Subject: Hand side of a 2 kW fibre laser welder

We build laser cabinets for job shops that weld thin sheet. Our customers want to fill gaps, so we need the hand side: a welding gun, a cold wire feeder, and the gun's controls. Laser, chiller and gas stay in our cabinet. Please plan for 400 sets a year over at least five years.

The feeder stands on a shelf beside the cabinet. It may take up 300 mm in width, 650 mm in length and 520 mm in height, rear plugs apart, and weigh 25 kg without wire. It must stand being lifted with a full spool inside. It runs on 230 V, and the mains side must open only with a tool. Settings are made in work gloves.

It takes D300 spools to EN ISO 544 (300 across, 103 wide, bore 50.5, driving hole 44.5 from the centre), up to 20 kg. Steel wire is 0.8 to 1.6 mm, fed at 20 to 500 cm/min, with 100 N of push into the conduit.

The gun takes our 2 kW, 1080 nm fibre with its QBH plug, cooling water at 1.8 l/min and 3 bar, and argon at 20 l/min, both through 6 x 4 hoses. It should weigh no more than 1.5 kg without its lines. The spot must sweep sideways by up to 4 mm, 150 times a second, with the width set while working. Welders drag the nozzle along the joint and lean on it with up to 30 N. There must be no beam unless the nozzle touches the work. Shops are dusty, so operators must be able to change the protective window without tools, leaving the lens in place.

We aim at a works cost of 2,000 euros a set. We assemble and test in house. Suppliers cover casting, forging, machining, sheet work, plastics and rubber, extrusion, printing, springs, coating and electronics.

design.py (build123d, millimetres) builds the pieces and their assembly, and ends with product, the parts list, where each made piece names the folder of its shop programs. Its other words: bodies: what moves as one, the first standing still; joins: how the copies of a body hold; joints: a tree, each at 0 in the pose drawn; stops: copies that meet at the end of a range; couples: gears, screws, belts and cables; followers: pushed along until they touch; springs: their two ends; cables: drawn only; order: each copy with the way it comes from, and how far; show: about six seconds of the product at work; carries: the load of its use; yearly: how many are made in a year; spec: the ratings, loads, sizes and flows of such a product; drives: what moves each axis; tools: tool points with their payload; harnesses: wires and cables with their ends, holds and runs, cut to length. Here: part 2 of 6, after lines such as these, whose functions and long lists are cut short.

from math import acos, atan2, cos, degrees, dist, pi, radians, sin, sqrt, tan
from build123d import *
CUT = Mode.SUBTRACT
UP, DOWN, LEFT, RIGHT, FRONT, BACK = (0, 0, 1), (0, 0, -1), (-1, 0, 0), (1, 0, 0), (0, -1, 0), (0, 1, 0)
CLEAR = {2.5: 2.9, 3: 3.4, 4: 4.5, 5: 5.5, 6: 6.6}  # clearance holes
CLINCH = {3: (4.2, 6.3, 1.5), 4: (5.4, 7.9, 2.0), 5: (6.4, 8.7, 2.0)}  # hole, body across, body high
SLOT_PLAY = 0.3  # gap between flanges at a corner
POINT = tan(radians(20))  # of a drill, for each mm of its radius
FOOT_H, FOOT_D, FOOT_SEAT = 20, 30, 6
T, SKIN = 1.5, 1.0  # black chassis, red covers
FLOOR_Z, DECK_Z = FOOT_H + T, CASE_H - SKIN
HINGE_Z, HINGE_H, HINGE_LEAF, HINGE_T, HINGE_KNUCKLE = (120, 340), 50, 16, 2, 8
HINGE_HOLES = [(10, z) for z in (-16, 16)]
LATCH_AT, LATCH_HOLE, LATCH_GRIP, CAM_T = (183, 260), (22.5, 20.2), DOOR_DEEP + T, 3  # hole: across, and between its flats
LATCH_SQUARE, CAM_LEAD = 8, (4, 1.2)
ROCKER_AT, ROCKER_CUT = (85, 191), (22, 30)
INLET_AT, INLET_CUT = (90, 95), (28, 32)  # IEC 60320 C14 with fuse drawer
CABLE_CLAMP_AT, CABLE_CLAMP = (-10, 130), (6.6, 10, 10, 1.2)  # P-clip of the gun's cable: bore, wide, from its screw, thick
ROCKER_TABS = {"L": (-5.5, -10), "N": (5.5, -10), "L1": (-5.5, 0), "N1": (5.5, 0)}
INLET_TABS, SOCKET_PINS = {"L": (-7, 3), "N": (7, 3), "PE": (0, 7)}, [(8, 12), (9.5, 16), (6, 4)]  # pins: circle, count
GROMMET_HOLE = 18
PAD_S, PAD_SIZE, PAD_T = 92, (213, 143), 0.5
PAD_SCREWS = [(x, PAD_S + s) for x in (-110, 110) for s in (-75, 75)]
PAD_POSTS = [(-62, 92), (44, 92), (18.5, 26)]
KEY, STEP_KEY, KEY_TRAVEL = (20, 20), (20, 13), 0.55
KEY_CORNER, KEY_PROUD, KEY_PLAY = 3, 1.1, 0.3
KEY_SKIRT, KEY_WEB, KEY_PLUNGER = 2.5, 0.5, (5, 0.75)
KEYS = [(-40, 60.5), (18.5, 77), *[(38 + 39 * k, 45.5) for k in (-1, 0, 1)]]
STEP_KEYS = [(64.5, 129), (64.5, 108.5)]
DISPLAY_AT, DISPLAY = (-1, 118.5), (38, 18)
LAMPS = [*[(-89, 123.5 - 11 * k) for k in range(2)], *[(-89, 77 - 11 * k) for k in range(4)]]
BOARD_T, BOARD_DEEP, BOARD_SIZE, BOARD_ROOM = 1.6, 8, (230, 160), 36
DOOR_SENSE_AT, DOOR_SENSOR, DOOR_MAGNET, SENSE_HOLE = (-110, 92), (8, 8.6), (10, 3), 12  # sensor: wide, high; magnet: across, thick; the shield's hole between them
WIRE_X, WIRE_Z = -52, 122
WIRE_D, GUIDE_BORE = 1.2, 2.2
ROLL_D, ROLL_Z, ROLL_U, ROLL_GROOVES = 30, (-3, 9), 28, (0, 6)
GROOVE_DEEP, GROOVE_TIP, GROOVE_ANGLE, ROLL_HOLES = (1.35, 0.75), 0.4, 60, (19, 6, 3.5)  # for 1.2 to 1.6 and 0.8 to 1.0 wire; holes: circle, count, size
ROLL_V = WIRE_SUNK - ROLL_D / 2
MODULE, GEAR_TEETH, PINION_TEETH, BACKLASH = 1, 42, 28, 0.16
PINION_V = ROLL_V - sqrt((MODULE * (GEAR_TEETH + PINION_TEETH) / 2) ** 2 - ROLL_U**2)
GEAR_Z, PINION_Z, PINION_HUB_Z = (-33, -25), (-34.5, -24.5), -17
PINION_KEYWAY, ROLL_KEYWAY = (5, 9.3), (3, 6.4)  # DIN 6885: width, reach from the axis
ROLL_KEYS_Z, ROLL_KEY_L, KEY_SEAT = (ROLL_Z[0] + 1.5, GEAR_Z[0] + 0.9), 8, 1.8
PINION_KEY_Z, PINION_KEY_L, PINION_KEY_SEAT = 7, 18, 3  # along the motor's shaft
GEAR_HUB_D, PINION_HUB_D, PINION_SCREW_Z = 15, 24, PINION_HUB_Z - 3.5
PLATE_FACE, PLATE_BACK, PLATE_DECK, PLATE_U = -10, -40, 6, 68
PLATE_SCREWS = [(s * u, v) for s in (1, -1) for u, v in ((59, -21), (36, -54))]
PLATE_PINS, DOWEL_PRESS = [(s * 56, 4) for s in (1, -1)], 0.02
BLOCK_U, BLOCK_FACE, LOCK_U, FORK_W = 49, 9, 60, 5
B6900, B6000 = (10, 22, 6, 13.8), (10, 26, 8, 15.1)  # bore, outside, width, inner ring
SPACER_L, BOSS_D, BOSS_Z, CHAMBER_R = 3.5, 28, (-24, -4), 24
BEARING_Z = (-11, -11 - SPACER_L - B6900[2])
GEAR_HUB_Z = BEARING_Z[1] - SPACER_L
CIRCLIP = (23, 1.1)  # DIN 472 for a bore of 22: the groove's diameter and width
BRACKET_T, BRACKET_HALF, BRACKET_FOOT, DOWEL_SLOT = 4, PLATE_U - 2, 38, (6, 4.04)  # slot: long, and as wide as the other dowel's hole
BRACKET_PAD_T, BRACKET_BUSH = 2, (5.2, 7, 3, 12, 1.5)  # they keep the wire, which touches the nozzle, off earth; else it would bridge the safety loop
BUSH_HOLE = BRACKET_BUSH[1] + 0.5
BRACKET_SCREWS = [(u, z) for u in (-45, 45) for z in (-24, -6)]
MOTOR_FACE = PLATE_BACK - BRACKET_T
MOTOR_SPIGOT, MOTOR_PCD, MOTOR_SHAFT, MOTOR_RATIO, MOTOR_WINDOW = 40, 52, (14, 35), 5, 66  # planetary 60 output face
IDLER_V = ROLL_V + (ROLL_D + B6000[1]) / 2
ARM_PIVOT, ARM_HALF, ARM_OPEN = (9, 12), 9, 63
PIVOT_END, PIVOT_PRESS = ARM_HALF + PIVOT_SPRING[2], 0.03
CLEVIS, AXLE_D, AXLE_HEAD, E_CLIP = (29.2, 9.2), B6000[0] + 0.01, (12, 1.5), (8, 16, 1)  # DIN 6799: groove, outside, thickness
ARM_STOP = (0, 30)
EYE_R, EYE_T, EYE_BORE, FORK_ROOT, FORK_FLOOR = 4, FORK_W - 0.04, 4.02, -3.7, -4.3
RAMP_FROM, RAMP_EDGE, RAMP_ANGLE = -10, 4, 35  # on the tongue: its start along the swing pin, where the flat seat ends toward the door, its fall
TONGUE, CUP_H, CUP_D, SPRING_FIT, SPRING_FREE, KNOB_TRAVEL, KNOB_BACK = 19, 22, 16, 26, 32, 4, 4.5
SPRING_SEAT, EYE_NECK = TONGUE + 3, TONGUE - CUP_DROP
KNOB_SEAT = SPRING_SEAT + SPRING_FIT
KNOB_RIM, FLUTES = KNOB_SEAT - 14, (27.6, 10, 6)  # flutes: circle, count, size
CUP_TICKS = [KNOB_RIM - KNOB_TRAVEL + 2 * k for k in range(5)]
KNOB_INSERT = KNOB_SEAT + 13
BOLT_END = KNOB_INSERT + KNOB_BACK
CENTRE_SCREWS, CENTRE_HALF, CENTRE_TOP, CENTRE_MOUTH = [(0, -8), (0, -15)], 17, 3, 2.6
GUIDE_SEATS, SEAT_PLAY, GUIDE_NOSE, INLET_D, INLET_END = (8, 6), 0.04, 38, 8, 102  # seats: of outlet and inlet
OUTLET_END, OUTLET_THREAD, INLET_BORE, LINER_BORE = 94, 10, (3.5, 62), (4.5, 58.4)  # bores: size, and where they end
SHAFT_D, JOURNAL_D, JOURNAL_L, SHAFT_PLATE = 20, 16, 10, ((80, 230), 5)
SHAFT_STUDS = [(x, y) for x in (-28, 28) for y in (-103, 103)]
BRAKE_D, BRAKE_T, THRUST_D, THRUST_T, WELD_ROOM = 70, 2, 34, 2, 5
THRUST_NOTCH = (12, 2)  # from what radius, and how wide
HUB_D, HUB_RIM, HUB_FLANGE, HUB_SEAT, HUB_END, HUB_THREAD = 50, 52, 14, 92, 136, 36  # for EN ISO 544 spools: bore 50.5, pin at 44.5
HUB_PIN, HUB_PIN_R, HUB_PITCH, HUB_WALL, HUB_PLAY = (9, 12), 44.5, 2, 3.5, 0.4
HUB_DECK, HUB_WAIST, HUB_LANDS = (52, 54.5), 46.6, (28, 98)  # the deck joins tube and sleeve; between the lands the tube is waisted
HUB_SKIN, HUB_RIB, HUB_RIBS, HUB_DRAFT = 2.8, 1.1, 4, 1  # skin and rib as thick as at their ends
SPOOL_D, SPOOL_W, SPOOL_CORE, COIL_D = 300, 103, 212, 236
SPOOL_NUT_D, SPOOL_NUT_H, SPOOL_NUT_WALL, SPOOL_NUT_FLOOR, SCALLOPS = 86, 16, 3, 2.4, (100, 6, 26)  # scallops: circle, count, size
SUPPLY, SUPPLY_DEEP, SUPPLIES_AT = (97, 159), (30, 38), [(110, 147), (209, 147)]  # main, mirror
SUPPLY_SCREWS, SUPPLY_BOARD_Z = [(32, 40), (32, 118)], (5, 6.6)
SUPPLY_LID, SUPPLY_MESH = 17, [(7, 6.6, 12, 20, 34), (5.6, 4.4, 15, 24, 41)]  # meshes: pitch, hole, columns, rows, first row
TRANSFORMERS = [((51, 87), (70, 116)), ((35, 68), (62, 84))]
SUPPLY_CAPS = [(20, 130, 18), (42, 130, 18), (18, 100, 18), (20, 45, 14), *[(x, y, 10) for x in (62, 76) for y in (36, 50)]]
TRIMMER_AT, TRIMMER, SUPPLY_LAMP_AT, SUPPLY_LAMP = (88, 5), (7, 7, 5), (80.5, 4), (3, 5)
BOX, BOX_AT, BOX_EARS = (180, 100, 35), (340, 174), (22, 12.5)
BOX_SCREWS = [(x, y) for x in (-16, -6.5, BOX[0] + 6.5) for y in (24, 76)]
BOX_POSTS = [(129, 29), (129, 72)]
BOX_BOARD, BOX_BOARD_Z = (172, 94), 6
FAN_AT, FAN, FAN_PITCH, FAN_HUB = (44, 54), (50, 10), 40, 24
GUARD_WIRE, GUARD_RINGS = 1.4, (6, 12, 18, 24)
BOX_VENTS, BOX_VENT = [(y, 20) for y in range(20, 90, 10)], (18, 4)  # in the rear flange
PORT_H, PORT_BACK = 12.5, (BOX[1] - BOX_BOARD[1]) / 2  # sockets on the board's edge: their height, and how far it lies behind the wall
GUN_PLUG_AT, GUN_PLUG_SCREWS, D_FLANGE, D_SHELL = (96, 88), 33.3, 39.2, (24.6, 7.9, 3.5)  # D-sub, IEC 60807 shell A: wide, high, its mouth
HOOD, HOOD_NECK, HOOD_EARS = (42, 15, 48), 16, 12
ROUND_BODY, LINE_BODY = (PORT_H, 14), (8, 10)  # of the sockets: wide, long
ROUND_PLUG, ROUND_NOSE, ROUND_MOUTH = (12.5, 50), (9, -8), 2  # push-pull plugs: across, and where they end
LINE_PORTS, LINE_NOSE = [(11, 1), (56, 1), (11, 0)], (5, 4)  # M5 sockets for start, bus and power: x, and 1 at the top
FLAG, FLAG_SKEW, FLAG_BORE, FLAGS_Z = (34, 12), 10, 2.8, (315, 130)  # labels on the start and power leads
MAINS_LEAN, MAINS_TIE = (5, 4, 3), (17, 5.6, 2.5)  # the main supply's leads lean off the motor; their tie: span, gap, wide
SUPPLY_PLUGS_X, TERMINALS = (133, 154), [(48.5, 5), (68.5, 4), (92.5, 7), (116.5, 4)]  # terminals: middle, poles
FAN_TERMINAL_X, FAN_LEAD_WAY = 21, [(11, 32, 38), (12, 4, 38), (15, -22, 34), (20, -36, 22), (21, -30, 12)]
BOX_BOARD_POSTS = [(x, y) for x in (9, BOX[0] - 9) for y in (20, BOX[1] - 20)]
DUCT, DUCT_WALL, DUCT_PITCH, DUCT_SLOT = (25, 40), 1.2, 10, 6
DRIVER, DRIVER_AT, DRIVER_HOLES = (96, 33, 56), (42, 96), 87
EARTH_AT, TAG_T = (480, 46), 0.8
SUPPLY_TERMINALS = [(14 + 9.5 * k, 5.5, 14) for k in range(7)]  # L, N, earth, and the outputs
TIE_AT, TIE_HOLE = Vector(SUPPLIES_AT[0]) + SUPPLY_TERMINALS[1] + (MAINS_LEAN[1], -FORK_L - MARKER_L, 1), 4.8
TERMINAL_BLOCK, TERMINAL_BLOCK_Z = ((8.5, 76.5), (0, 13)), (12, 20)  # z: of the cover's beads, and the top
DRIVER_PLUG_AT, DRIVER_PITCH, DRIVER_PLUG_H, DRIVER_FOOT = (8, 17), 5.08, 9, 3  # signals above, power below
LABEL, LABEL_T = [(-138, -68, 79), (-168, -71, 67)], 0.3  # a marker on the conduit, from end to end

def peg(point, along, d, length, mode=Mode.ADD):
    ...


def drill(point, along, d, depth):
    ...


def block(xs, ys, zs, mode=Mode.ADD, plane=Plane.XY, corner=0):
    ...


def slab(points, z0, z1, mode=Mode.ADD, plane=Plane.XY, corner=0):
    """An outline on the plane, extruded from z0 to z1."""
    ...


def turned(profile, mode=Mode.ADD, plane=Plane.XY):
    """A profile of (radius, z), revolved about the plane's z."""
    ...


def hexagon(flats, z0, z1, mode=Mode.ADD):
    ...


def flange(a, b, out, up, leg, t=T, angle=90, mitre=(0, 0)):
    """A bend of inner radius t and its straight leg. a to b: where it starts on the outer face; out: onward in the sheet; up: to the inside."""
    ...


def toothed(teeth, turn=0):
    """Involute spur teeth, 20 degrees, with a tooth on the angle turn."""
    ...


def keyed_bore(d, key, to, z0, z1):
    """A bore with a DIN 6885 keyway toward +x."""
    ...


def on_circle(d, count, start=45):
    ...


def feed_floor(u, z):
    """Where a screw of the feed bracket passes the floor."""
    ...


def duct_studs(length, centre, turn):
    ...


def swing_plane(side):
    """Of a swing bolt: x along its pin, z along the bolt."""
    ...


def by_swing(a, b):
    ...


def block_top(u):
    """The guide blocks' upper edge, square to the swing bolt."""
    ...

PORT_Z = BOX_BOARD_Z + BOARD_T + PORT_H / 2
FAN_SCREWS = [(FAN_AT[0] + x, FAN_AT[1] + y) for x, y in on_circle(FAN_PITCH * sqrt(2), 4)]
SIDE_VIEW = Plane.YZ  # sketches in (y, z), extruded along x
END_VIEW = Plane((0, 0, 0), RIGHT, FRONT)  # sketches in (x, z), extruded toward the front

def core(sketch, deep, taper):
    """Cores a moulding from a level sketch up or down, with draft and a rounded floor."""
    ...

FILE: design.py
def make_foot():
    r, bore = FOOT_D / 2, CLEAR[5] / 2
    with BuildPart() as foot:
        turned([(bore, 0), (r, 0), (r - 2, 1 - FOOT_H), (r - 3, -FOOT_H), (6, -FOOT_H), (6, -FOOT_SEAT), (bore, -FOOT_SEAT)])
    return foot.part


def hinge_leaf(side, knuckles):
    """One leaf of a butt hinge, about the pin; side 1 lies on the rear panel."""
    r = HINGE_KNUCKLE / 2
    block((side * (r + 0.3), side * HINGE_LEAF), (-r, HINGE_T - r), (-HINGE_H / 2, HINGE_H / 2))
    for z0, z1 in knuckles:
        peg((0, 0, z0), UP, HINGE_KNUCKLE, z1 - z0)
        block((side * 1.5, side * (r + 0.3)), (-r, HINGE_T - r), (z0, z1))
    for x, z in HINGE_HOLES:
        turned([(0, 0), (3.36, 0), (CLEAR[3] / 2, 1.66), (CLEAR[3] / 2, HINGE_T), (0, HINGE_T)], CUT, Plane((side * x, HINGE_T - r, z), z_dir=FRONT))


def make_fixed_leaf():
    with BuildPart() as leaf:
        hinge_leaf(1, [(-HINGE_H / 2, -10), (10.2, HINGE_H / 2)])
        peg((0, 0, -10), UP, 4, 20.2)
    return leaf.part


def make_door_leaf():
    with BuildPart() as leaf:
        hinge_leaf(-1, [(-10, 10)])
        drill((0, 0, -10), UP, 4.1, 20)
    return leaf.part


def make_latch_housing():
    """Quarter-turn latch; z out of the door."""
    with BuildPart() as housing:
        turned([(6.05, 0), (11, 0), (11, 0.2 - LATCH_GRIP), (6.05, 0.2 - LATCH_GRIP)])
        block((-10, 10), (-10, 10), (-LATCH_GRIP, 0), Mode.INTERSECT)
        turned([(6.05, 4), (13, 4), (14, 3), (14, 0), (6.05, 0)])
    return housing.part


def make_latch_wing():
    with BuildPart() as wing:
        turned([(0, 8), (10, 8), (10, 4), (6, 4), (6, -LATCH_GRIP), (0, -LATCH_GRIP)])
        with BuildSketch(Plane.XY.offset(-LATCH_GRIP)):
            Rectangle(LATCH_SQUARE, LATCH_SQUARE)
        extrude(amount=0.5 - CAM_T)
        drill((0, 0, -LATCH_GRIP - CAM_T), UP, 5, CAM_T + 10)
        block((-3, 3), (-17, 17), (8, 22), corner=2.5)
    return wing.part


def make_latch_cam():
    with BuildPart() as cam:
        block((-8, 8), (-35, 8), (-LATCH_GRIP - CAM_T, -LATCH_GRIP), corner=6)
        with BuildSketch(Plane.XY.offset(-LATCH_GRIP)):
            Rectangle(LATCH_SQUARE + 0.1, LATCH_SQUARE + 0.1)
        extrude(amount=-CAM_T, mode=CUT)
        for s in (-1, 1):  # ramps that draw the door shut
            slab([(s * 8, -LATCH_GRIP), (s * (8 - CAM_LEAD[0]), -LATCH_GRIP), (s * 8, -LATCH_GRIP - CAM_LEAD[1])], 15, 35, CUT, END_VIEW)
    return cam.part


def make_latch_nut():
    with BuildPart() as nut:
        hexagon(27, 0, 4)
        drill((0, 0, 0), UP, 22, 4)
    return nut.part


def make_grommet():
    with BuildPart() as grommet:
        turned([(6.5, 3), (10.5, 3), (12, 1.5), (12, 0), (GROMMET_HOLE / 2, 0), (GROMMET_HOLE / 2, -T), (11, -T), (10, -T - 2), (6.5, -T - 2)])
    return grommet.part


# ================================================================ keypad and mains
def make_overlay():
    with BuildPart() as overlay:
        with BuildSketch():
            with Locations((0, PAD_S)):
                RectangleRounded(*PAD_SIZE, 1)
            for spots, (w, h) in ((KEYS, KEY), (STEP_KEYS, STEP_KEY)):
                with Locations(*spots):
                    RectangleRounded(w + 2 * KEY_PLAY, h + 2 * KEY_PLAY, KEY_CORNER + KEY_PLAY, mode=CUT)
            with Locations(DISPLAY_AT):
                Rectangle(DISPLAY[0] + 0.2, DISPLAY[1] + 0.2, mode=CUT)
            with Locations(*LAMPS):
                Circle(1.6, mode=CUT)
        extrude(amount=PAD_T)
    return overlay.part


def make_display_filter():
    with BuildPart() as pane:
        with BuildSketch():
            Rectangle(*DISPLAY)
        extrude(amount=PAD_T)
    return pane.part


def key(cap, w, h):
    block((-w / 2, w / 2), (-h / 2, h / 2), (-T, PAD_T + KEY_PROUD), corner=KEY_CORNER)
    fillet(cap.edges().group_by(Axis.Z)[-1], 1)
    for rim, top, mode in ((KEY_SKIRT, -T, Mode.ADD), (KEY_SKIRT - 1, -T - KEY_WEB, CUT)):
        block((-w / 2 - rim, w / 2 + rim), (-h / 2 - rim, h / 2 + rim), (-BOARD_DEEP, top), mode, corner=KEY_CORNER + rim)
    peg((0, 0, -T - KEY_WEB), DOWN, *KEY_PLUNGER)


def make_key():
    with BuildPart() as cap:
        key(cap, *KEY)
    return cap.part


def make_step_key():
    with BuildPart() as cap:
        key(cap, *STEP_KEY)
    return cap.part


def make_panel_board():
    with BuildPart() as board:
        with BuildSketch():
            with Locations((0, PAD_S)):
                RectangleRounded(*BOARD_SIZE, 2)
            with Locations(*PAD_SCREWS, *PAD_POSTS, DOOR_SENSE_AT):
                Circle(1.6, mode=CUT)
        extrude(amount=BOARD_T)
    return board.part


def snap_body(w, h, deep):
    """The body of a snap-in part, with a barb above and below that catches behind the chassis sheet."""
    block((0.1 - w / 2, w / 2 - 0.1), (0.1 - h / 2, h / 2 - 0.1), (-deep, 0))
    for s in (-1, 1):
        slab([(s * (h / 2 - 0.2), -T), (s * (h / 2 + 0.5), -T), (s * (h / 2 - 0.2), -T - 6)], -5, 5, plane=SIDE_VIEW)


def make_switch_body():
    w, h = ROCKER_CUT
    with BuildPart() as body:
        snap_body(w, h, 19)
        block((-w / 2 - 1.5, w / 2 + 1.5), (-h / 2 - 1.5, h / 2 + 1.5), (0, 2), corner=1)
        block((-9.7, 9.7), (-13.6, 13.6), (-9, 2), CUT)
        for x, y in ROCKER_TABS.values():
            block((x - 3.15, x + 3.15), (y - 0.4, y + 0.4), (-28, -19))
        peg((-9.8, 0, -1), RIGHT, 2, 19.6)
    return body.part


def make_switch_rocker():
    with BuildPart() as rocker:
        slab([(-12.5, 2.5), (0, 4), (10.5, 7.5), (12.5, 0), (0, -4), (-12.5, -2)], -9.5, 9.5, plane=SIDE_VIEW, corner=0.8)
        drill((-9.5, 0, -1), RIGHT, 2.1, 19)
    return rocker.part


def make_mains_inlet():
    w, h = INLET_CUT
    with BuildPart() as inlet:
        snap_body(w, h, 21)
        block((-w / 2 - 1.5, w / 2 + 1.5), (-h / 2 - 1.5, h / 2 + 1.5), (0, 3), corner=2)
        slab([(-12.2, -3), (12.2, -3), (12.2, 8), (7, 13.5), (-7, 13.5), (-12.2, 8)], -13, 3, CUT, corner=1.5)
        block((-11, 11), (-14, -6), (3, 4), corner=1)  # fuse drawer
        for x, y in INLET_TABS.values():
            block((x - 1, x + 1), (y - 2, y + 2), (-13, -1))
            block((x - 2.4, x + 2.4), (y - 0.4, y + 0.4), (-29, -21))
    return inlet.part


def make_round_socket(k):
    with BuildPart() as socket:
        turned([(0, -3), (6.3, -3), (6.3, 7), (8, 7), (8, 2), (9.5, 2), (9.5, 0), (8, 0), (8, -11), (6, -11), (6, -13), (0, -13)])
        for x, y in on_circle(*SOCKET_PINS[k]):
            peg((x, y, -17), UP, 1, 21)
    return socket.part


def make_cable_clamp():
    bore, wide, reach, t = CABLE_CLAMP
    with BuildPart() as clamp:
        block((-wide / 2, reach), (-wide / 2, wide / 2), (0, 2 * t))
        peg((reach, -wide / 2, bore / 2 + t), BACK, bore + 2 * t, wide)
        drill((reach, -wide / 2, bore / 2 + t), BACK, bore, wide)
        drill((0, 0, 0), UP, CLEAR[4], 2 * t)
    return clamp.part


# ================================================================ electric bay
def make_supply_case(k):
    """k: 0 for the main supply, whose mesh has six-sided holes, 1 for the mirror's."""
    (w, h), deep, (pitch, hole, columns, rows, first) = SUPPLY, SUPPLY_DEEP[k], SUPPLY_MESH[k]
    cells = [(w / 2 + pitch * (i - (columns - j % 2) / 2 + 0.25), first + round(pitch * sin(pi / 3), 1) * j) for i in range(columns) for j in range(rows)]
    opening = Wire.make_circle(hole / 2) if k else Wire.make_polygon(on_circle(hole, 6, 30))
    with BuildPart() as case:
        block((0, w), (0, h), (0, 1))
        block((0, w), (SUPPLY_LID, h), (0, deep - 1))
        block((1, w - 1), (SUPPLY_LID + 1, h - 1), (1, deep), CUT)
        block((1, w - 1), (SUPPLY_LID, SUPPLY_LID + 1), (1, TERMINAL_BLOCK_Z[1] + 1), CUT)
        for x, y in SUPPLY_SCREWS:
            peg((x, y, 0), UP, 7, SUPPLY_BOARD_Z[0])
            drill((x, y, 0), UP, 3, SUPPLY_BOARD_Z[0])
        mesh = Face(Wire.make_polygon([(0, SUPPLY_LID), (w, SUPPLY_LID), (w, h), (0, h)]), [Pos(*p) * opening for p in cells])
        add(Solid.extrude(Pos(0, 0, deep - 1) * mesh, UP), clean=False)
    return case.part


def make_supply_board():
    """With its capacitors, the block of seven screw terminals, and beside it the lamp and the voltage trimmer."""
    (w, h), face, (beads, top) = SUPPLY, SUPPLY_BOARD_Z[1], TERMINAL_BLOCK_Z
    with BuildPart() as board:
        block((1, w - 1), (0, h - 2), SUPPLY_BOARD_Z)
        block(*TERMINAL_BLOCK, (face, top))
        for x, y, z in SUPPLY_TERMINALS:
            block((x - 4.1, x + 4.1), (0, 2 * y), (z, top), CUT)
        for x in TERMINAL_BLOCK[0]:
            block((x - 0.4, x + 0.4), TERMINAL_BLOCK[1], (beads, beads + 1), CUT)
        for x, y, d in SUPPLY_CAPS:
            peg((x, y, face), UP, d, 20)
        peg((*SUPPLY_LAMP_AT, face), UP, *SUPPLY_LAMP)
        with Locations((*TRIMMER_AT, face + TRIMMER[2] / 2)):
            Box(*TRIMMER)
        with Locations((*TRIMMER_AT, face + TRIMMER[2])):
            Box(4, 0.8, 2, mode=CUT)
    return board.part


def make_terminal_screw():
    """Its head stands off the terminal by a fork's thickness."""
    with BuildPart() as screw:
        turned([(0, 0), (1.75, 0), (1.75, TAG_T), (3.3, TAG_T), (3.3, 2.4), (2.3, 3.2), (0, 3.2)])
        block((-2, 2), (-0.4, 0.4), (2.2, 3.2), CUT)
        block((-0.4, 0.4), (-2, 2), (2.2, 3.2), CUT)
    return screw.part


def make_transformer(k):
    with BuildPart() as transformer:
        block(*TRANSFORMERS[k], (SUPPLY_BOARD_Z[1], SUPPLY_DEEP[k] - 3), corner=4)
    return transformer.part


def make_terminal_cover():
    ((x0, x1), ys), (beads, top) = TERMINAL_BLOCK, TERMINAL_BLOCK_Z
    with BuildPart() as cover:
        block((x0 - 1, x1 + 1), ys, (beads, top + 1))
        block((x0, x1), ys, (beads + 1, top), CUT)
        block((x0 + 0.4, x1 - 0.4), ys, (beads, beads + 1), CUT)
    return cover.part


def make_controller_base():
    w, h, deep = BOX
    with BuildPart() as base:
        with BuildSketch():
            with Locations((-BOX_EARS[0], 0)):
                RectangleRounded(w + sum(BOX_EARS), h, 3, align=Align.MIN)
            with Locations(*BOX_SCREWS):
                Circle(CLEAR[4] / 2, mode=CUT)
            with Locations(*BOX_POSTS, *BOX_BOARD_POSTS):
                Circle(CLINCH[3][0] / 2, mode=CUT)
        extrude(amount=T)
    return base.part


def make_controller_cover():
    w, h, deep = BOX
    edge = 2 * SKIN
    corners = [(edge, edge), (w - edge, edge), (w - edge, h - edge), (edge, h - edge)]
    with BuildPart() as cover:
        slab(corners, deep - SKIN, deep)
        for p, q in zip(corners, corners[1:] + corners[:1]):
            a, b = Vector(*p, deep), Vector(*q, deep)
            along = (b - a).normalized()
            flange(a + along * SLOT_PLAY, b - along * SLOT_PLAY, along.cross(Vector(UP)), DOWN, deep - edge - T, SKIN)
        with BuildSketch(Plane.XY.offset(deep)):
            with Locations(FAN_AT):
                Circle(FAN[0] / 2 - 2)
            with Locations(*FAN_SCREWS, *BOX_POSTS):
                Circle(CLEAR[3] / 2)
        extrude(amount=-SKIN, mode=CUT)
        block((TERMINALS[0][0] - 12, TERMINALS[-1][0] + 10), (0, SKIN), (0, 20), CUT)
        block((FAN_TERMINAL_X - 6, FAN_TERMINAL_X + 6), (0, SKIN), (0, 20), CUT)
        for x, top, wide, high in ((GUN_PLUG_AT[0], 1, D_FLANGE + 1, PORT_H), *[(x, 1, PORT_H, PORT_H) for x in SUPPLY_PLUGS_X],
                                   *[(*p, LINE_NOSE[0] + 3, LINE_NOSE[0] + 3) for p in LINE_PORTS]):
            block((x - wide / 2, x + wide / 2), (top * h - SKIN, top * h + SKIN), (0, PORT_Z + high / 2), CUT)
        with BuildSketch(SIDE_VIEW.offset(w)), Locations(*BOX_VENTS):
            SlotOverall(*BOX_VENT, rotation=90)
        extrude(amount=-SKIN, mode=CUT)
    return cover.part


def make_controller_board():
    with BuildPart() as board:
        with BuildSketch():
            with Locations((BOX[0] / 2, BOX[1] / 2)):
                RectangleRounded(*BOX_BOARD, 2)
            with Locations(*BOX_BOARD_POSTS):
                Circle(1.6, mode=CUT)
            with Locations(*BOX_POSTS):
                Circle(3, mode=CUT)
            with Locations(GUN_PLUG_AT), GridLocations(GUN_PLUG_SCREWS, 0, 2, 1):
                Circle(1.6, mode=CUT)
        extrude(amount=BOARD_T)
    return board.part


def round_nose(play):
    """The nose of a push-pull plug, with the bead of its latch; z out of the controller's wall."""
    r, tip = ROUND_NOSE[0] / 2 + play, ROUND_NOSE[1] - play
    return [(0, tip), (r, tip), (r, -4), (r + 0.4, -2), (r, -2), (r, ROUND_MOUTH)]


def make_supply_socket():
    with BuildPart() as socket:
        block((-PORT_H / 2, PORT_H / 2), (-PORT_H / 2, PORT_H / 2), (-PORT_BACK - ROUND_BODY[1], -PORT_BACK))
        peg((0, 0, -PORT_BACK), UP, PORT_H - 1, PORT_BACK + ROUND_MOUTH)
        turned([*round_nose(0.03), (0, ROUND_MOUTH)], CUT)
    return socket.part


def make_supply_plug():
    r, end = ROUND_PLUG[0] / 2, ROUND_PLUG[1]
    with BuildPart() as plug:
        turned([*round_nose(0), (r, ROUND_MOUTH), (r, end - 13), (r - 0.8, end - 12.5), (r - 0.2, end - 12), (r - 0.4, end, 2), (0, end)])
    return plug.part


def d_shell(grow, z0, z1, mode=Mode.ADD):
    x, y, lean = D_SHELL[0] / 2 + grow, D_SHELL[1] / 2 + grow, D_SHELL[1] * tan(radians(10))
    slab([(lean - x, -y), (x - lean, -y), (x, y), (-x, y)], z0, z1, mode, corner=2.5 + grow)


def make_mirror_socket():
    """An angled D-sub with two jack posts."""
    with BuildPart() as socket:
        block((-D_FLANGE / 2, D_FLANGE / 2), (-PORT_H / 2, PORT_H / 2), (-PORT_BACK - 12, -PORT_BACK))
        d_shell(0, -PORT_BACK, D_SHELL[2])
        for s in (-1, 1):
            turned([(0, -PORT_BACK), (2.4, -PORT_BACK), (2.4, D_SHELL[2]), (1.5, D_SHELL[2]), (1.5, -2), (0, -2)], plane=Plane((s * GUN_PLUG_SCREWS / 2, 0, 0)))
    return socket.part


def make_mirror_plug():
    (w, thick, end), face, waist = HOOD, D_SHELL[2], GUN_PLUG_SCREWS / 2 - 3.2
    half = [(w / 2, face), (w / 2, HOOD_EARS, 1), (waist, HOOD_EARS), (waist, end - 18, 4), (HOOD_NECK / 2, end - 7, 4), (HOOD_NECK / 2, end, 2)]
    with BuildPart() as plug:
        slab([*half, *[(-x, *rest) for x, *rest in reversed(half)]], -thick / 2, thick / 2, plane=END_VIEW)
        d_shell(0.6, face - 5.5, face)
        d_shell(0.1, face - 5.5, face, CUT)
        for s in (-1, 1):
            drill((s * GUN_PLUG_SCREWS / 2, 0, face), UP, CLEAR[3], HOOD_EARS - face)
    return plug.part


def make_plug_screw():
    with BuildPart() as screw:
        thumb_screw(3, HOOD_EARS + 0.5, 5.5, 20)
    return screw.part


def make_line_socket():
    with BuildPart() as socket:
        block((-LINE_BODY[0] / 2, LINE_BODY[0] / 2), (-PORT_H / 2, 4), (-PORT_BACK - LINE_BODY[1], -PORT_BACK))
        peg((0, 0, -PORT_BACK), UP, LINE_NOSE[0], PORT_BACK + LINE_NOSE[1])
    return socket.part


def make_flag_label():
    """Wrapped round its lead along z, and stuck back to back."""
    (length, high), r = FLAG, FLAG_BORE / 2
    with BuildPart() as label:
        slab([(0, -high / 2), (length, FLAG_SKEW - high / 2), (length - 3, FLAG_SKEW + high / 2), (0, high / 2)], -LABEL_T, LABEL_T, plane=END_VIEW)
        peg((0, 0, -high / 2), UP, 2 * (r + LABEL_T), high + 1)
        drill((0, 0, -high / 2), UP, FLAG_BORE, high + 1)
    return label.part


def make_mains_tie():
    """Keeps a fork that has come loose from reaching the motor, which is off earth."""
    (span, gap, wide), foot, r = MAINS_TIE, TIE_AT.Z, TIE_HOLE / 2
    with BuildPart() as tie:
        with BuildSketch():
            SlotCenterToCenter(span, gap + 2)
            with GridLocations(span / 2, 0, 3, 1):
                Circle(gap / 2, mode=CUT)
                Rectangle(gap / 3, gap, align=(Align.CENTER, Align.MIN), mode=CUT)
        extrude(amount=wide / 2, both=True)
        turned([(0, gap / 2 + 0.2), (2, gap / 2 + 0.2), (2, foot - 2), (4.5, foot - 0.8), (4.5, foot), (r - 0.1, foot), (r - 0.1, foot + T), (r + 0.5, foot + T),
                (1, foot + T + 4), (0, foot + T + 4)], plane=END_VIEW)
    return tie.part


def make_fan():
    side, deep = FAN
    with BuildPart() as fan:
        with BuildSketch():
            RectangleRounded(side, side, 4)
            Circle(side / 2 - 1.5, mode=CUT)
            with GridLocations(FAN_PITCH, FAN_PITCH, 2, 2):
                Circle(CLEAR[3] / 2, mode=CUT)
        extrude(amount=deep)
        peg((0, 0, 0), UP, FAN_HUB, deep - 1)
        with BuildSketch():
            Rectangle(side - 2, 2.5)
            Rectangle(2.5, side - 2)
        extrude(amount=1.5)
        with PolarLocations(17, 7), Locations(Location((0, 0, 5.5), (30, 0, 0))):
            Box(11.5, 10, 0.8)
    return fan.part


def make_fan_guard():
    """Rings of wire on one spoke, with an eye at each of its ends."""
    eyes = on_circle(FAN_PITCH * sqrt(2), 2, 135)
    with BuildPart() as guard:
        with BuildSketch():
            for r in reversed(GUARD_RINGS):
                Circle(r + GUARD_WIRE / 2)
                Circle(r - GUARD_WIRE / 2, mode=CUT)
            SlotCenterPoint((0, 0), eyes[0], GUARD_WIRE)
            with Locations(*eyes):
                Circle(CLEAR[3] / 2 + GUARD_WIRE)
                Circle(CLEAR[3] / 2, mode=CUT)
        extrude(amount=GUARD_WIRE)
    return guard.part


def duct(length):
    """Slotted wiring duct along x, with a bead for its lid."""
    (w, h), t = DUCT, DUCT_WALL
    half = [(w / 2, 0), (w / 2, h - 7), (w / 2 - t, h - 6), (w / 2 - t, h - 3), (w / 2 - t + 0.6, h - 3), (w / 2 - t, h - t), (w / 2 - 2 * t, h - t),
            (w / 2 - 2 * t, h - 7), (w / 2 - t, h - 8), (w / 2 - t, t)]
    slab([*half, *[(-y, z) for y, z in reversed(half)]], -length / 2, length / 2, plane=SIDE_VIEW)
    with BuildSketch(END_VIEW, mode=Mode.PRIVATE) as slots:
        with Locations((0, 19)), GridLocations(DUCT_PITCH, 0, length // DUCT_PITCH - 1, 1):
            Rectangle(DUCT_SLOT, 24)
            Rectangle(DUCT_SLOT / 2, h, align=(Align.CENTER, Align.MIN))
    extrude(slots.sketch, amount=w, both=True, mode=CUT)
    for x, y in duct_studs(length, (0, 0), 0):
        drill((x, y, 0), UP, CLEAR[4], t)


def duct_lid(length):
    (w, h), t = DUCT, DUCT_WALL
    half = [(w / 2 + 0.4, h), (w / 2 + 0.4, h - 5), (w / 2 - t + 0.4, h - 5), (w / 2 - t, h - 3), (w / 2 - t + 0.6, h - 3), (w / 2 - t + 0.6, h - t)]
    slab([*half, *[(-y, z) for y, z in reversed(half)]], -length / 2, length / 2, plane=SIDE_VIEW)


def make_duct(length):
    with BuildPart() as channel:
        duct(length)
    return channel.part


def make_duct_lid(length):
    with BuildPart() as lid:
        duct_lid(length)
    return lid.part


def make_stepper_driver():
    """Stands on its edge, terminals outward."""
    (length, w, h), (x, y) = DRIVER, DRIVER_PLUG_AT
    with BuildPart() as driver:
        block((-w / 2, w / 2), (-length / 2, length / 2), (0, DRIVER_FOOT))
        block((-w / 2, w / 2), (9.5 - length / 2, length / 2 - 9.5), (DRIVER_FOOT, h))
        with BuildSketch(Plane.XY.offset(2 * DRIVER_FOOT)), Locations((-w / 2, 0)), GridLocations(0, 9, 1, 8):  # heat sink
            Rectangle(18, 5)
        extrude(amount=h, mode=CUT)
        for s in (-1, 1):
            block((x - 6, x + 6), (s * y - 16, s * y + 16), (h, h + DRIVER_PLUG_H))
            drill((0, s * DRIVER_HOLES / 2, 0), UP, CLEAR[4], DRIVER_FOOT)
    return driver.part


# ================================================================ spool holder
def make_shaft_plate():
    """Carries the spool's moment to near the partition's flanges."""
    with BuildPart() as plate:
        with BuildSketch():
            RectangleRounded(*SHAFT_PLATE[0], 10)
            Circle(8.1, mode=CUT)
            with Locations(*SHAFT_STUDS):
                Circle(CLEAR[5] / 2, mode=CUT)
        extrude(amount=SHAFT_PLATE[1])
    return plate.part


def make_spool_shaft():
    """Two journals; the hub's bore narrows from one to the other."""
    r, far, seat = SHAFT_D / 2, JOURNAL_D / 2, SHAFT_PLATE[1]
    step = HUB_FLANGE + JOURNAL_L - 4
    with BuildPart() as shaft:
        turned([(0, 1), (7, 1), (8, 2), (8, seat), (r, seat), (r, step), (far, step + 6), (far, HUB_SEAT - 3), (far - 1, HUB_SEAT - 2), (5, HUB_SEAT - 2),
                (5, HUB_END - 5), (4, HUB_END - 4), (0, HUB_END - 4)])
    return shaft.part


def make_brake_washer():
    with BuildPart() as washer:
        with BuildSketch():
            Circle(BRAKE_D / 2)
            Circle(SHAFT_D / 2 + WELD_ROOM, mode=CUT)
        extrude(amount=BRAKE_T)
    return washer.part


def make_thrust_washer():
    """Its notches ride on the hub's ribs, so that the spring's end rubs on steel."""
    root, wide = THRUST_NOTCH
    with BuildPart() as washer:
        with BuildSketch():
            Circle(THRUST_D / 2)
            Circle(5.25, mode=CUT)
            with PolarLocations(root, HUB_RIBS, 180 / HUB_RIBS):
                Rectangle(THRUST_D / 2, wide, align=(Align.MIN, Align.CENTER), mode=CUT)
        extrude(amount=THRUST_T)
    return washer.part


def make_spool_hub():
    """A tube on a flange, joined to its bearing sleeve by a deck and ribs; two rings under the flange run on the brake washer."""
    r, near, far = HUB_D / 2, (SHAFT_D + HUB_PLAY) / 2, (JOURNAL_D + HUB_PLAY) / 2
    back, web, land = SHAFT_PLATE[1] + BRAKE_T, HUB_FLANGE - HUB_WALL, HUB_SEAT - JOURNAL_L
    mouth, ribs, (pin, pin_h) = r - HUB_SKIN, HUB_SEAT + THRUST_T, HUB_PIN
    floor = mouth - (HUB_END - ribs) * tan(radians(HUB_DRAFT))
    rings = [p for r0 in (r + 2, BRAKE_D / 2 - 3) for p in ((r0, web, 0.8), (r0 + 0.2, back), (r0 + 2.8, back), (r0 + 3, web, 0.8))]
    tube = [(r, HUB_FLANGE, 0.8), (r, HUB_LANDS[0]), (HUB_WAIST / 2, HUB_DECK[1]), (r, HUB_LANDS[1]), (r, HUB_END - 1.5), (r - 1.5, HUB_END), (mouth, HUB_END)]
    seat = [(floor, ribs + 2), (floor - 0.4, ribs), (THRUST_NOTCH[0] + 0.5, ribs), (THRUST_NOTCH[0] + 0.4, HUB_SEAT)]
    bore = [(far - 0.05, HUB_SEAT), (far + 0.05, land), (far + 0.4, land - 1), (near - 0.1, web + JOURNAL_L), (near, web)]
    with BuildPart() as hub:
        turned([*rings, (HUB_RIM, web), (HUB_RIM - 0.05, HUB_FLANGE), *tube, *seat, *bore])
        for start, end, outer, inner, turn in ((web, HUB_DECK[0], mouth, near, 0), (ribs + 2, HUB_DECK[1], floor - 0.1, far, 180 / HUB_RIBS)):
            with BuildSketch(Plane.XY.offset(start), mode=Mode.PRIVATE) as pockets:
                Circle(outer)
                Circle(inner + HUB_SKIN, mode=CUT)
                with PolarLocations(r / 2, HUB_RIBS, turn):
                    Rectangle(r, HUB_RIB, mode=CUT)
                fillet(pockets.vertices(), 1.9)
            core(pockets.sketch, end - start, HUB_DRAFT)
        driver = Plane((0, HUB_PIN_R, HUB_FLANGE))
        turned([(0, -1), (pin / 2 + 0.8, -1), (pin / 2 + 0.8, 0), (pin / 2, 0, 0.7), (pin / 2 - 0.25, pin_h, 1), (0, pin_h)], plane=driver)
        turned([(0, -HUB_WALL), (1.8, -HUB_WALL), (1.5, pin_h - 3, 0.8), (0, pin_h - 3)], CUT, driver)
    return hub.part


def make_spool_nut():
    """Six hollow lobes round a threaded boss, with a rib at each scallop."""
    wall, (circle, count, size) = SPOOL_NUT_WALL, SCALLOPS
    with BuildPart() as nut:
        with BuildSketch() as lobes:
            Circle(SPOOL_NUT_D / 2)
            with PolarLocations(circle / 2, count):
                Circle(size / 2, mode=CUT)
            fillet(lobes.vertices(), 5)
        extrude(amount=SPOOL_NUT_H)
        draft(nut.faces().filter_by(GeomType.CYLINDER), Plane.XY, 1)
        with BuildSketch(Plane.XY.offset(SPOOL_NUT_H), mode=Mode.PRIVATE) as pockets:
            Circle(SPOOL_NUT_D / 2 - wall)
            Circle(HUB_D / 2 + wall, mode=CUT)
            with PolarLocations(circle / 2, count):
                Circle(size / 2 + wall, mode=CUT)
                Rectangle(circle, wall / 2, mode=CUT)
            fillet(pockets.vertices(), 1.8)
        core(pockets.sketch, SPOOL_NUT_FLOOR - SPOOL_NUT_H, 1)
        drill((0, 0, 0), UP, HUB_D, SPOOL_NUT_H)
    return nut.part


def make_spool():
    """A D300 plastic spool, EN ISO 544."""
    r, core, bore, w = SPOOL_D / 2, SPOOL_CORE / 2, HUB_D / 2 + 0.25, SPOOL_W
    with BuildPart() as spool:
        turned([(bore, 0), (bore + 3, 0), (bore + 3, w / 2 - 1.5), (core - 3, w / 2 - 1.5), (core - 3, 0), (r, 0), (r, 5), (core, 5), (core, w - 5), (r, w - 5),
                (r, w), (core - 3, w), (core - 3, w / 2 + 1.5), (bore + 3, w / 2 + 1.5), (bore + 3, w), (bore, w)])
        with BuildSketch():
            with PolarLocations((bore + core) / 2, 8, 22.5):
                Rectangle(core - bore - 3, 2)
            with Locations((0, HUB_PIN_R)):
                Circle(7.5)
        extrude(amount=w)
        drill((0, HUB_PIN_R, 0), UP, 10, w)
    return spool.part


def make_wire_coil():
    with BuildPart() as coil:
        turned([(SPOOL_CORE / 2, 5), (COIL_D / 2, 5), (COIL_D / 2, SPOOL_W - 5), (SPOOL_CORE / 2, SPOOL_W - 5)])
    return coil.part


# ================================================================ feed unit
def make_feed_bracket():
    """The motor's seat (H7) and the dowels' hole and slot are cut in one holding: they set the gears' centres."""
    foot, wide = FLOOR_Z + BRACKET_PAD_T - WIRE_Z, BRACKET_HALF
    with BuildPart() as bracket:
        with BuildSketch(Plane.XY.offset(MOTOR_FACE)) as web:
            Polygon((-wide, foot + 2 * BRACKET_T), (wide, foot + 2 * BRACKET_T), (wide, 14), (-wide, 14), align=None)
            fillet(web.vertices().group_by(Axis.Y)[-1], 6)
            with Locations((0, PINION_V)):
                Circle(MOTOR_SPIGOT / 2, mode=CUT)
                with Locations(*on_circle(MOTOR_PCD, 4)):
                    Circle(CLEAR[5] / 2, mode=CUT)
            with Locations(*PLATE_SCREWS):
                Circle(2, mode=CUT)
            with Locations(PLATE_PINS[0]):
                Circle(DOWEL_SLOT[1] / 2, mode=CUT)
            with Locations(PLATE_PINS[1]):
                SlotOverall(*DOWEL_SLOT, mode=CUT)
        extrude(amount=BRACKET_T)
        flange((-wide, foot + 2 * BRACKET_T, MOTOR_FACE), (wide, foot + 2 * BRACKET_T, MOTOR_FACE), FRONT, UP, BRACKET_FOOT, BRACKET_T)
        for u, z in BRACKET_SCREWS:
            drill((u, foot, z), BACK, CLINCH[5][0], BRACKET_T)
    return bracket.part


def make_bracket_pad():
    (x0, y0), (x1, y1) = feed_floor(BRACKET_HALF + 3, MOTOR_FACE + 2 * BRACKET_T + BRACKET_FOOT + 3), feed_floor(-BRACKET_HALF - 3, MOTOR_FACE)
    with BuildPart() as pad:
        block((x0, x1), (y0, y1), (0, BRACKET_PAD_T), corner=4)
        for p in BRACKET_SCREWS:
            drill((*feed_floor(*p), 0), UP, BUSH_HOLE, BRACKET_PAD_T)
    return pad.part

def make_feed_motor():
    """Size 57 stepper on a 60 mm planetary gearbox; z = 0 is the mounting face."""
    with BuildPart() as motor:
        turned([(0, -47), (30, -47), (30, 0), (MOTOR_SPIGOT / 2, 0), (MOTOR_SPIGOT / 2, 3), (0, 3)])
        with BuildSketch(Plane.XY.offset(-47)) as square:
            Rectangle(57, 57)
            chamfer(square.vertices(), 4)
        extrude(amount=-56)
        block((-8, 8), (28, 33), (-101, -91))  # socket
        drill((0, 0, -15), UP, MOTOR_SHAFT[0] + 0.05, 18)
        for x, y in on_circle(MOTOR_PCD, 4):
            drill((x, y, 0), DOWN, 5, 10)
    return motor.part


def make_motor_shaft():
    (d, length), half = MOTOR_SHAFT, PINION_KEYWAY[0] / 2
    with BuildPart() as shaft:
        turned([(0, -15), (d / 2, -15), (d / 2, length - 0.5), (d / 2 - 0.5, length), (0, length)])
        block((-half, half), (PINION_KEY_Z, PINION_KEY_Z + PINION_KEY_L), (d / 2 - PINION_KEY_SEAT, d / 2), CUT, SIDE_VIEW, half - 0.05)
    return shaft.part


def make_parallel_key(side, length):
    """DIN 6885 A; x up from the floor of its keyway, z along the shaft."""
    with BuildPart() as feather:
        with BuildSketch(SIDE_VIEW):
            SlotOverall(length, side, rotation=90, align=(Align.MIN, Align.CENTER))
        extrude(amount=side)
    return feather.part


def make_pinion():
    with BuildPart() as pinion:
        extrude(Pos(0, 0, PINION_Z[0]) * toothed(PINION_TEETH), PINION_Z[1] - PINION_Z[0], dir=UP)
        peg((0, 0, PINION_Z[1]), UP, PINION_HUB_D, PINION_HUB_Z - PINION_Z[1])
        keyed_bore(MOTOR_SHAFT[0], *PINION_KEYWAY, PINION_Z[0], PINION_HUB_Z)
        drill((0, 0, PINION_SCREW_Z), BACK, 4, PINION_HUB_D / 2)
    return pinion.part


def make_roll_gear():
    with BuildPart() as gear:
        extrude(Pos(0, 0, GEAR_Z[0]) * toothed(GEAR_TEETH), GEAR_Z[1] - GEAR_Z[0], dir=UP)
        peg((0, 0, GEAR_Z[1]), UP, GEAR_HUB_D, GEAR_HUB_Z - GEAR_Z[1])
        keyed_bore(B6900[0], *ROLL_KEYWAY, GEAR_Z[0], GEAR_HUB_Z)
    return gear.part


def make_roll_shaft():
    r, collar, nose, tail = B6900[0] / 2, BEARING_Z[0] + B6900[2], ROLL_Z[1] - 0.5, GEAR_Z[0] + 0.3
    with BuildPart() as shaft:
        turned([(0, tail - 6), (3.3, tail - 6), (4, tail - 5.3), (4, tail - 1.2), (3.3, tail - 1.2), (3.3, tail), (r - 0.3, tail), (r, tail + 0.3), (r, collar),
                (6.5, collar), (6.5, ROLL_Z[0]),
                (r - 0.015, ROLL_Z[0]), (r - 0.015, nose - 0.4), (r - 0.4, nose), (0, nose)])
        drill((0, 0, nose), DOWN, 4, 11)
        with BuildSketch(SIDE_VIEW.offset(r - KEY_SEAT)):
            with Locations(*[(0, z + ROLL_KEY_L / 2) for z in ROLL_KEYS_Z]):
                SlotOverall(ROLL_KEY_L, ROLL_KEYWAY[0], rotation=90)
        extrude(amount=KEY_SEAT, mode=CUT)
    return shaft.part


def make_drive_roll():
    """Two V grooves; the roll turns over for the second."""
    r, (z0, z1) = ROLL_D / 2, ROLL_Z
    half = lambda above: GROOVE_TIP / 2 + above * tan(radians(GROOVE_ANGLE / 2))
    grooves = [p for z, deep in zip(ROLL_GROOVES, GROOVE_DEEP)
               for p in ((r, z - half(deep)), (r - deep, z - half(0)), (r - deep, z + half(0)), (r, z + half(deep)))]
    with BuildPart() as roll:
        turned([(0, z0), (r - 0.4, z0), (r, z0 + 0.4), *grooves, (r, z1 - 0.4), (r - 0.4, z1), (0, z1)])
        keyed_bore(B6900[0], *ROLL_KEYWAY, z0, z1)
        with Locations((0, 0, z1)), PolarLocations(ROLL_HOLES[0] / 2, ROLL_HOLES[1], 30):
            Hole(ROLL_HOLES[2] / 2)
    return roll.part


def thumb_screw(d, length, head, high):
    turned([(0, -length), (d / 2 - 0.4, -length), (d / 2, 0.4 - length), (d / 2, 0), (head / 2, 0), (head / 2, high - 0.8), (head / 2 - 0.8, high), (0, high)])


def make_roll_screw():
    with BuildPart() as screw:
        thumb_screw(4, 8, 15, 8)
    return screw.part


def make_feed_plate():
    """Carries rolls, arms and guides on its face; the gears run in the chamber behind. Each pair of bearings lies between a lip and a circlip."""
    deck, (inner, boss), seat = PLATE_FACE - PLATE_DECK, BOSS_Z, B6900[1] / 2
    half = [(42, -64), (PLATE_U, -28), (PLATE_U, block_top(PLATE_U), 2), (44, block_top(44)), (30, 14), (8, ARM_STOP[1] + 8)]
    with BuildPart() as plate:
        slab([*half, *[(-u, *rest) for u, *rest in reversed(half)]], PLATE_BACK, PLATE_FACE, corner=7)
        with BuildSketch(Plane.XY.offset(PLATE_BACK)):
            with Locations((ROLL_U, ROLL_V), (-ROLL_U, ROLL_V)):
                Circle(CHAMBER_R)
            with Locations((0, PINION_V - 1)):
                RectangleRounded(50, 48, 6)
        extrude(amount=deck - PLATE_BACK, mode=CUT)
        peg((0, PINION_V, PLATE_FACE), UP, 22, boss - PLATE_FACE)  # cap over the motor's shaft
        drill((0, PINION_V, deck), UP, 16, boss - 2.5 - deck)
        for s in (1, -1):
            swing, lip, groove = swing_plane(s), BEARING_Z[0] + B6900[2], BEARING_Z[1] - CIRCLIP[1]
            peg((s * ROLL_U, ROLL_V, inner), UP, BOSS_D, boss - inner)
            turned([(0, boss), (seat - 1.5, boss), (seat - 1.5, lip), (seat, lip), (seat, BEARING_Z[1]), (CIRCLIP[0] / 2, BEARING_Z[1]),
                    (CIRCLIP[0] / 2, groove), (seat, groove), (seat, inner + 0.5), (seat + 0.5, inner), (0, inner)],
                   CUT, Plane((s * ROLL_U, ROLL_V, 0)))
            slab([(s * u, v) for u, v in ((BLOCK_U, -12), (PLATE_U, -12), (PLATE_U, block_top(PLATE_U)), (BLOCK_U, block_top(BLOCK_U)))],
                 PLATE_FACE, BLOCK_FACE, corner=2)
            with BuildSketch(Plane.XY.offset(FORK_FLOOR)):  # fork of the swing bolt
                SlotCenterPoint(swing.from_local_coords((0, 0, 4)), swing.from_local_coords((0, 0, FORK_ROOT)), FORK_W)
            extrude(amount=BLOCK_FACE - FORK_FLOOR, mode=CUT)
            drill(swing.from_local_coords((-s * 14, 0, 0)), swing.x_dir * s, 4 - DOWEL_PRESS, 26)
            drill((s * BLOCK_U, 0, 0), (s, 0, 0), GUIDE_SEATS[s < 0], PLATE_U - BLOCK_U)
            drill((s * LOCK_U, 0, 0), UP, 4, BLOCK_FACE)
            peg((s * ARM_PIVOT[0], ARM_PIVOT[1], PLATE_FACE), UP, 10, -ARM_HALF - PLATE_FACE)
            drill((s * ARM_PIVOT[0], ARM_PIVOT[1], 0), DOWN, 6, 25)
        drill((*ARM_STOP, PLATE_FACE), DOWN, 6 - DOWEL_PRESS, 11)
        for u, v in PLATE_SCREWS:
            drill((u, v, PLATE_BACK), UP, CLEAR[4], PLATE_FACE - PLATE_BACK)
        for u, v in PLATE_PINS:
            drill((u, v, PLATE_BACK), UP, 4 - DOWEL_PRESS, 8)
        for u, v in CENTRE_SCREWS:
            drill((u, v, PLATE_FACE), DOWN, 3, 10)
    return plate.part


def make_front_arm():
    """A clevis for the pressure bearing; the spring cup rides up the ramp on its tongue, and drops over the edge on to a flat seat."""
    swing, bore, recess, seat = swing_plane(1), (AXLE_D + 0.03) / 2, (AXLE_HEAD[0] + 0.5) / 2, AXLE_HEAD[1] - ARM_HALF
    with BuildPart() as arm:
        slab([(8, 6.6), (20, 3, 6), (37, 3, 6), (45, 15, 6), (*by_swing(-11, 13), 3.2), (*by_swing(8, 13), 1), by_swing(8, TONGUE),
              by_swing(RAMP_FROM, TONGUE), (28, 27.5, 12), (16, 23.5, 12), (5.3, 16)], -ARM_HALF, ARM_HALF)
        peg((*ARM_PIVOT, -ARM_HALF), UP, 11, 2 * ARM_HALF)
        drill((*ARM_PIVOT, -ARM_HALF), UP, 6, 2 * ARM_HALF)
        turned([(0, -ARM_HALF), (recess, -ARM_HALF), (recess, seat), (bore + 0.4, seat), (bore, seat + 0.4), (bore, ARM_HALF), (0, ARM_HALF)], CUT,
               Plane((ROLL_U, IDLER_V, 0)))
        with BuildSketch(Plane(swing.from_local_coords((RAMP_FROM, 0, 0)), UP, -swing.x_dir)), Locations((RAMP_EDGE, TONGUE)):
            Rectangle(ARM_HALF, ARM_HALF, rotation=-RAMP_ANGLE, align=Align.MIN)
        extrude(amount=-20, mode=CUT)
        block((-3.2, 3.2), (-ARM_HALF, EYE_R + 0.3), (10, TONGUE + 2), CUT, swing)
        block((ROLL_U - CLEVIS[0] / 2, ROLL_U + CLEVIS[0] / 2), (-CLEVIS[1] / 2, CLEVIS[1] / 2), (-32, 0), CUT, END_VIEW, 3.1)
    return arm.part


def make_rear_arm():
    with BuildPart() as arm:
        add(mirror(make_front_arm(), Plane.YZ, mode=Mode.PRIVATE))
    return arm.part


def make_arm_pivot():
    with BuildPart() as pivot:
        turned([(0, -24), (2.6, -24), (3 + PIVOT_PRESS / 2, -23), (3 + PIVOT_PRESS / 2, -ARM_HALF - 0.1),
                (2.98, -ARM_HALF - 0.1), (2.98, PIVOT_END - 0.3), (2.68, PIVOT_END), (0, PIVOT_END)])
        drill((0, 0, PIVOT_END), DOWN, 3, 8)
    return pivot.part


def make_idler_axle():
    """Pressed through the bearing, which its thinner tip leads it into; its head lies in the arm's back, an E-clip on its front."""
    r, head, clip = AXLE_D / 2, AXLE_HEAD[0] / 2, E_CLIP[0] / 2
    tip, seat, start, end = r - 0.3, AXLE_HEAD[1] - ARM_HALF, ARM_HALF + 0.05, ARM_HALF + E_CLIP[2] + 0.1
    with BuildPart() as axle:
        turned([(0, 0.1 - ARM_HALF), (head, 0.1 - ARM_HALF), (head, seat), (r, seat), (r, start - 0.9), (tip, start), (clip, start), (clip, end), (tip, end),
                (tip, end + 1), (tip - 0.4, end + 1.4), (0, end + 1.4)])
    return axle.part


def make_swing_bolt():
    """An eye bolt: a flat shank, rounded about its reamed eye, and a threaded stem."""
    end, neck = BOLT_END, EYE_NECK
    with BuildPart() as bolt:
        block((-EYE_T / 2, EYE_T / 2), (-EYE_R, EYE_R), (0, neck))
        peg((-EYE_T / 2, 0, 0), RIGHT, 2 * EYE_R, EYE_T)
        turned([(0, neck), (3, neck), (3, end - 0.6), (2.4, end), (0, end)])
        for s in (-1, 1):
            block((s * EYE_T / 2, s * EYE_R), (-EYE_R, EYE_R), (neck, neck + 0.6), CUT)
        drill((-EYE_R, 0, 0), RIGHT, EYE_BORE, 2 * EYE_R)
        drill((0, 0, end), DOWN, 3, 8)
    return bolt.part


def make_spring_cup():
    """The knob's rim reads against its ticks."""
    r = CUP_D / 2
    with BuildPart() as cup:
        turned([(3.15, TONGUE), (r - 0.5, TONGUE), (r, TONGUE + 0.5), (r, TONGUE + CUP_H), (6.2, TONGUE + CUP_H), (6.2, SPRING_SEAT), (3.15, SPRING_SEAT)])
        for z in CUP_TICKS:
            turned([(r - 0.3, z - 0.25), (r, z - 0.25), (r, z + 0.25), (r - 0.3, z + 0.25)], CUT)
    return cup.part


def make_tension_knob():
    rim, top, stop = KNOB_RIM, KNOB_SEAT + 22, TONGUE + CUP_H + KNOB_TRAVEL
    with BuildPart() as knob:
        turned([(CUP_D / 2 + 0.25, rim), (10, rim), (12, rim + 6), (11.5, top, 2.5), (4.5, top), (4.5, KNOB_INSERT), (3.5, KNOB_INSERT),
                (3.5, KNOB_INSERT - 10), (3.15, KNOB_INSERT - 10), (3.15, KNOB_SEAT),
                (6.2, KNOB_SEAT), (6.2, stop), (CUP_D / 2 + 0.25, stop)])
        with BuildSketch(Plane.XY.offset(rim + 9)):
            with PolarLocations(FLUTES[0] / 2, FLUTES[1]):
                Circle(FLUTES[2] / 2)
        extrude(amount=top - rim, mode=CUT)
    return knob.part


def make_centre_guide():
    """Bridges the rolls; the wire enters at the wide end of its stepped bore."""
    mouth, bore = CENTRE_MOUTH / 2, GUIDE_BORE / 2
    half, end = [(5, -19, 3), (5, -8, 4), (11, -5, 4), (CENTRE_HALF, -2.2), (CENTRE_HALF, 2.2), (11, 3.5, 4)], CENTRE_HALF
    with BuildPart() as guide:
        slab([*half, *[(-u, *rest) for u, *rest in reversed(half)]], PLATE_FACE, CENTRE_TOP)
        turned([(0, -end), (mouth + 0.3, -end), (mouth, 0.3 - end), (mouth, 0), (bore, (mouth - bore) * POINT), (bore, end), (0, end)], CUT, SIDE_VIEW)
        for u, v in CENTRE_SCREWS:
            drill((u, v, CENTRE_TOP), DOWN, CLEAR[3], CENTRE_TOP - PLATE_FACE)
    return guide.part


def make_inlet_tube():
    """z from the middle of the feed unit toward the spool; its shoulder lies on the plate's end."""
    r, seat, (wide, step) = GUIDE_BORE / 2, (GUIDE_SEATS[1] - SEAT_PLAY) / 2, INLET_BORE
    with BuildPart() as tube:
        turned([(r, GUIDE_NOSE), (1.7, GUIDE_NOSE), (seat, GUIDE_NOSE + 7), (seat, PLATE_U), (INLET_D / 2, PLATE_U), (INLET_D / 2, INLET_END - 0.5),
                (INLET_D / 2 - 0.5, INLET_END),
                (wide / 2 + 0.35, INLET_END), (wide / 2, INLET_END - 0.35), (wide / 2, step), (r, step - 0.25)])
    return tube.part
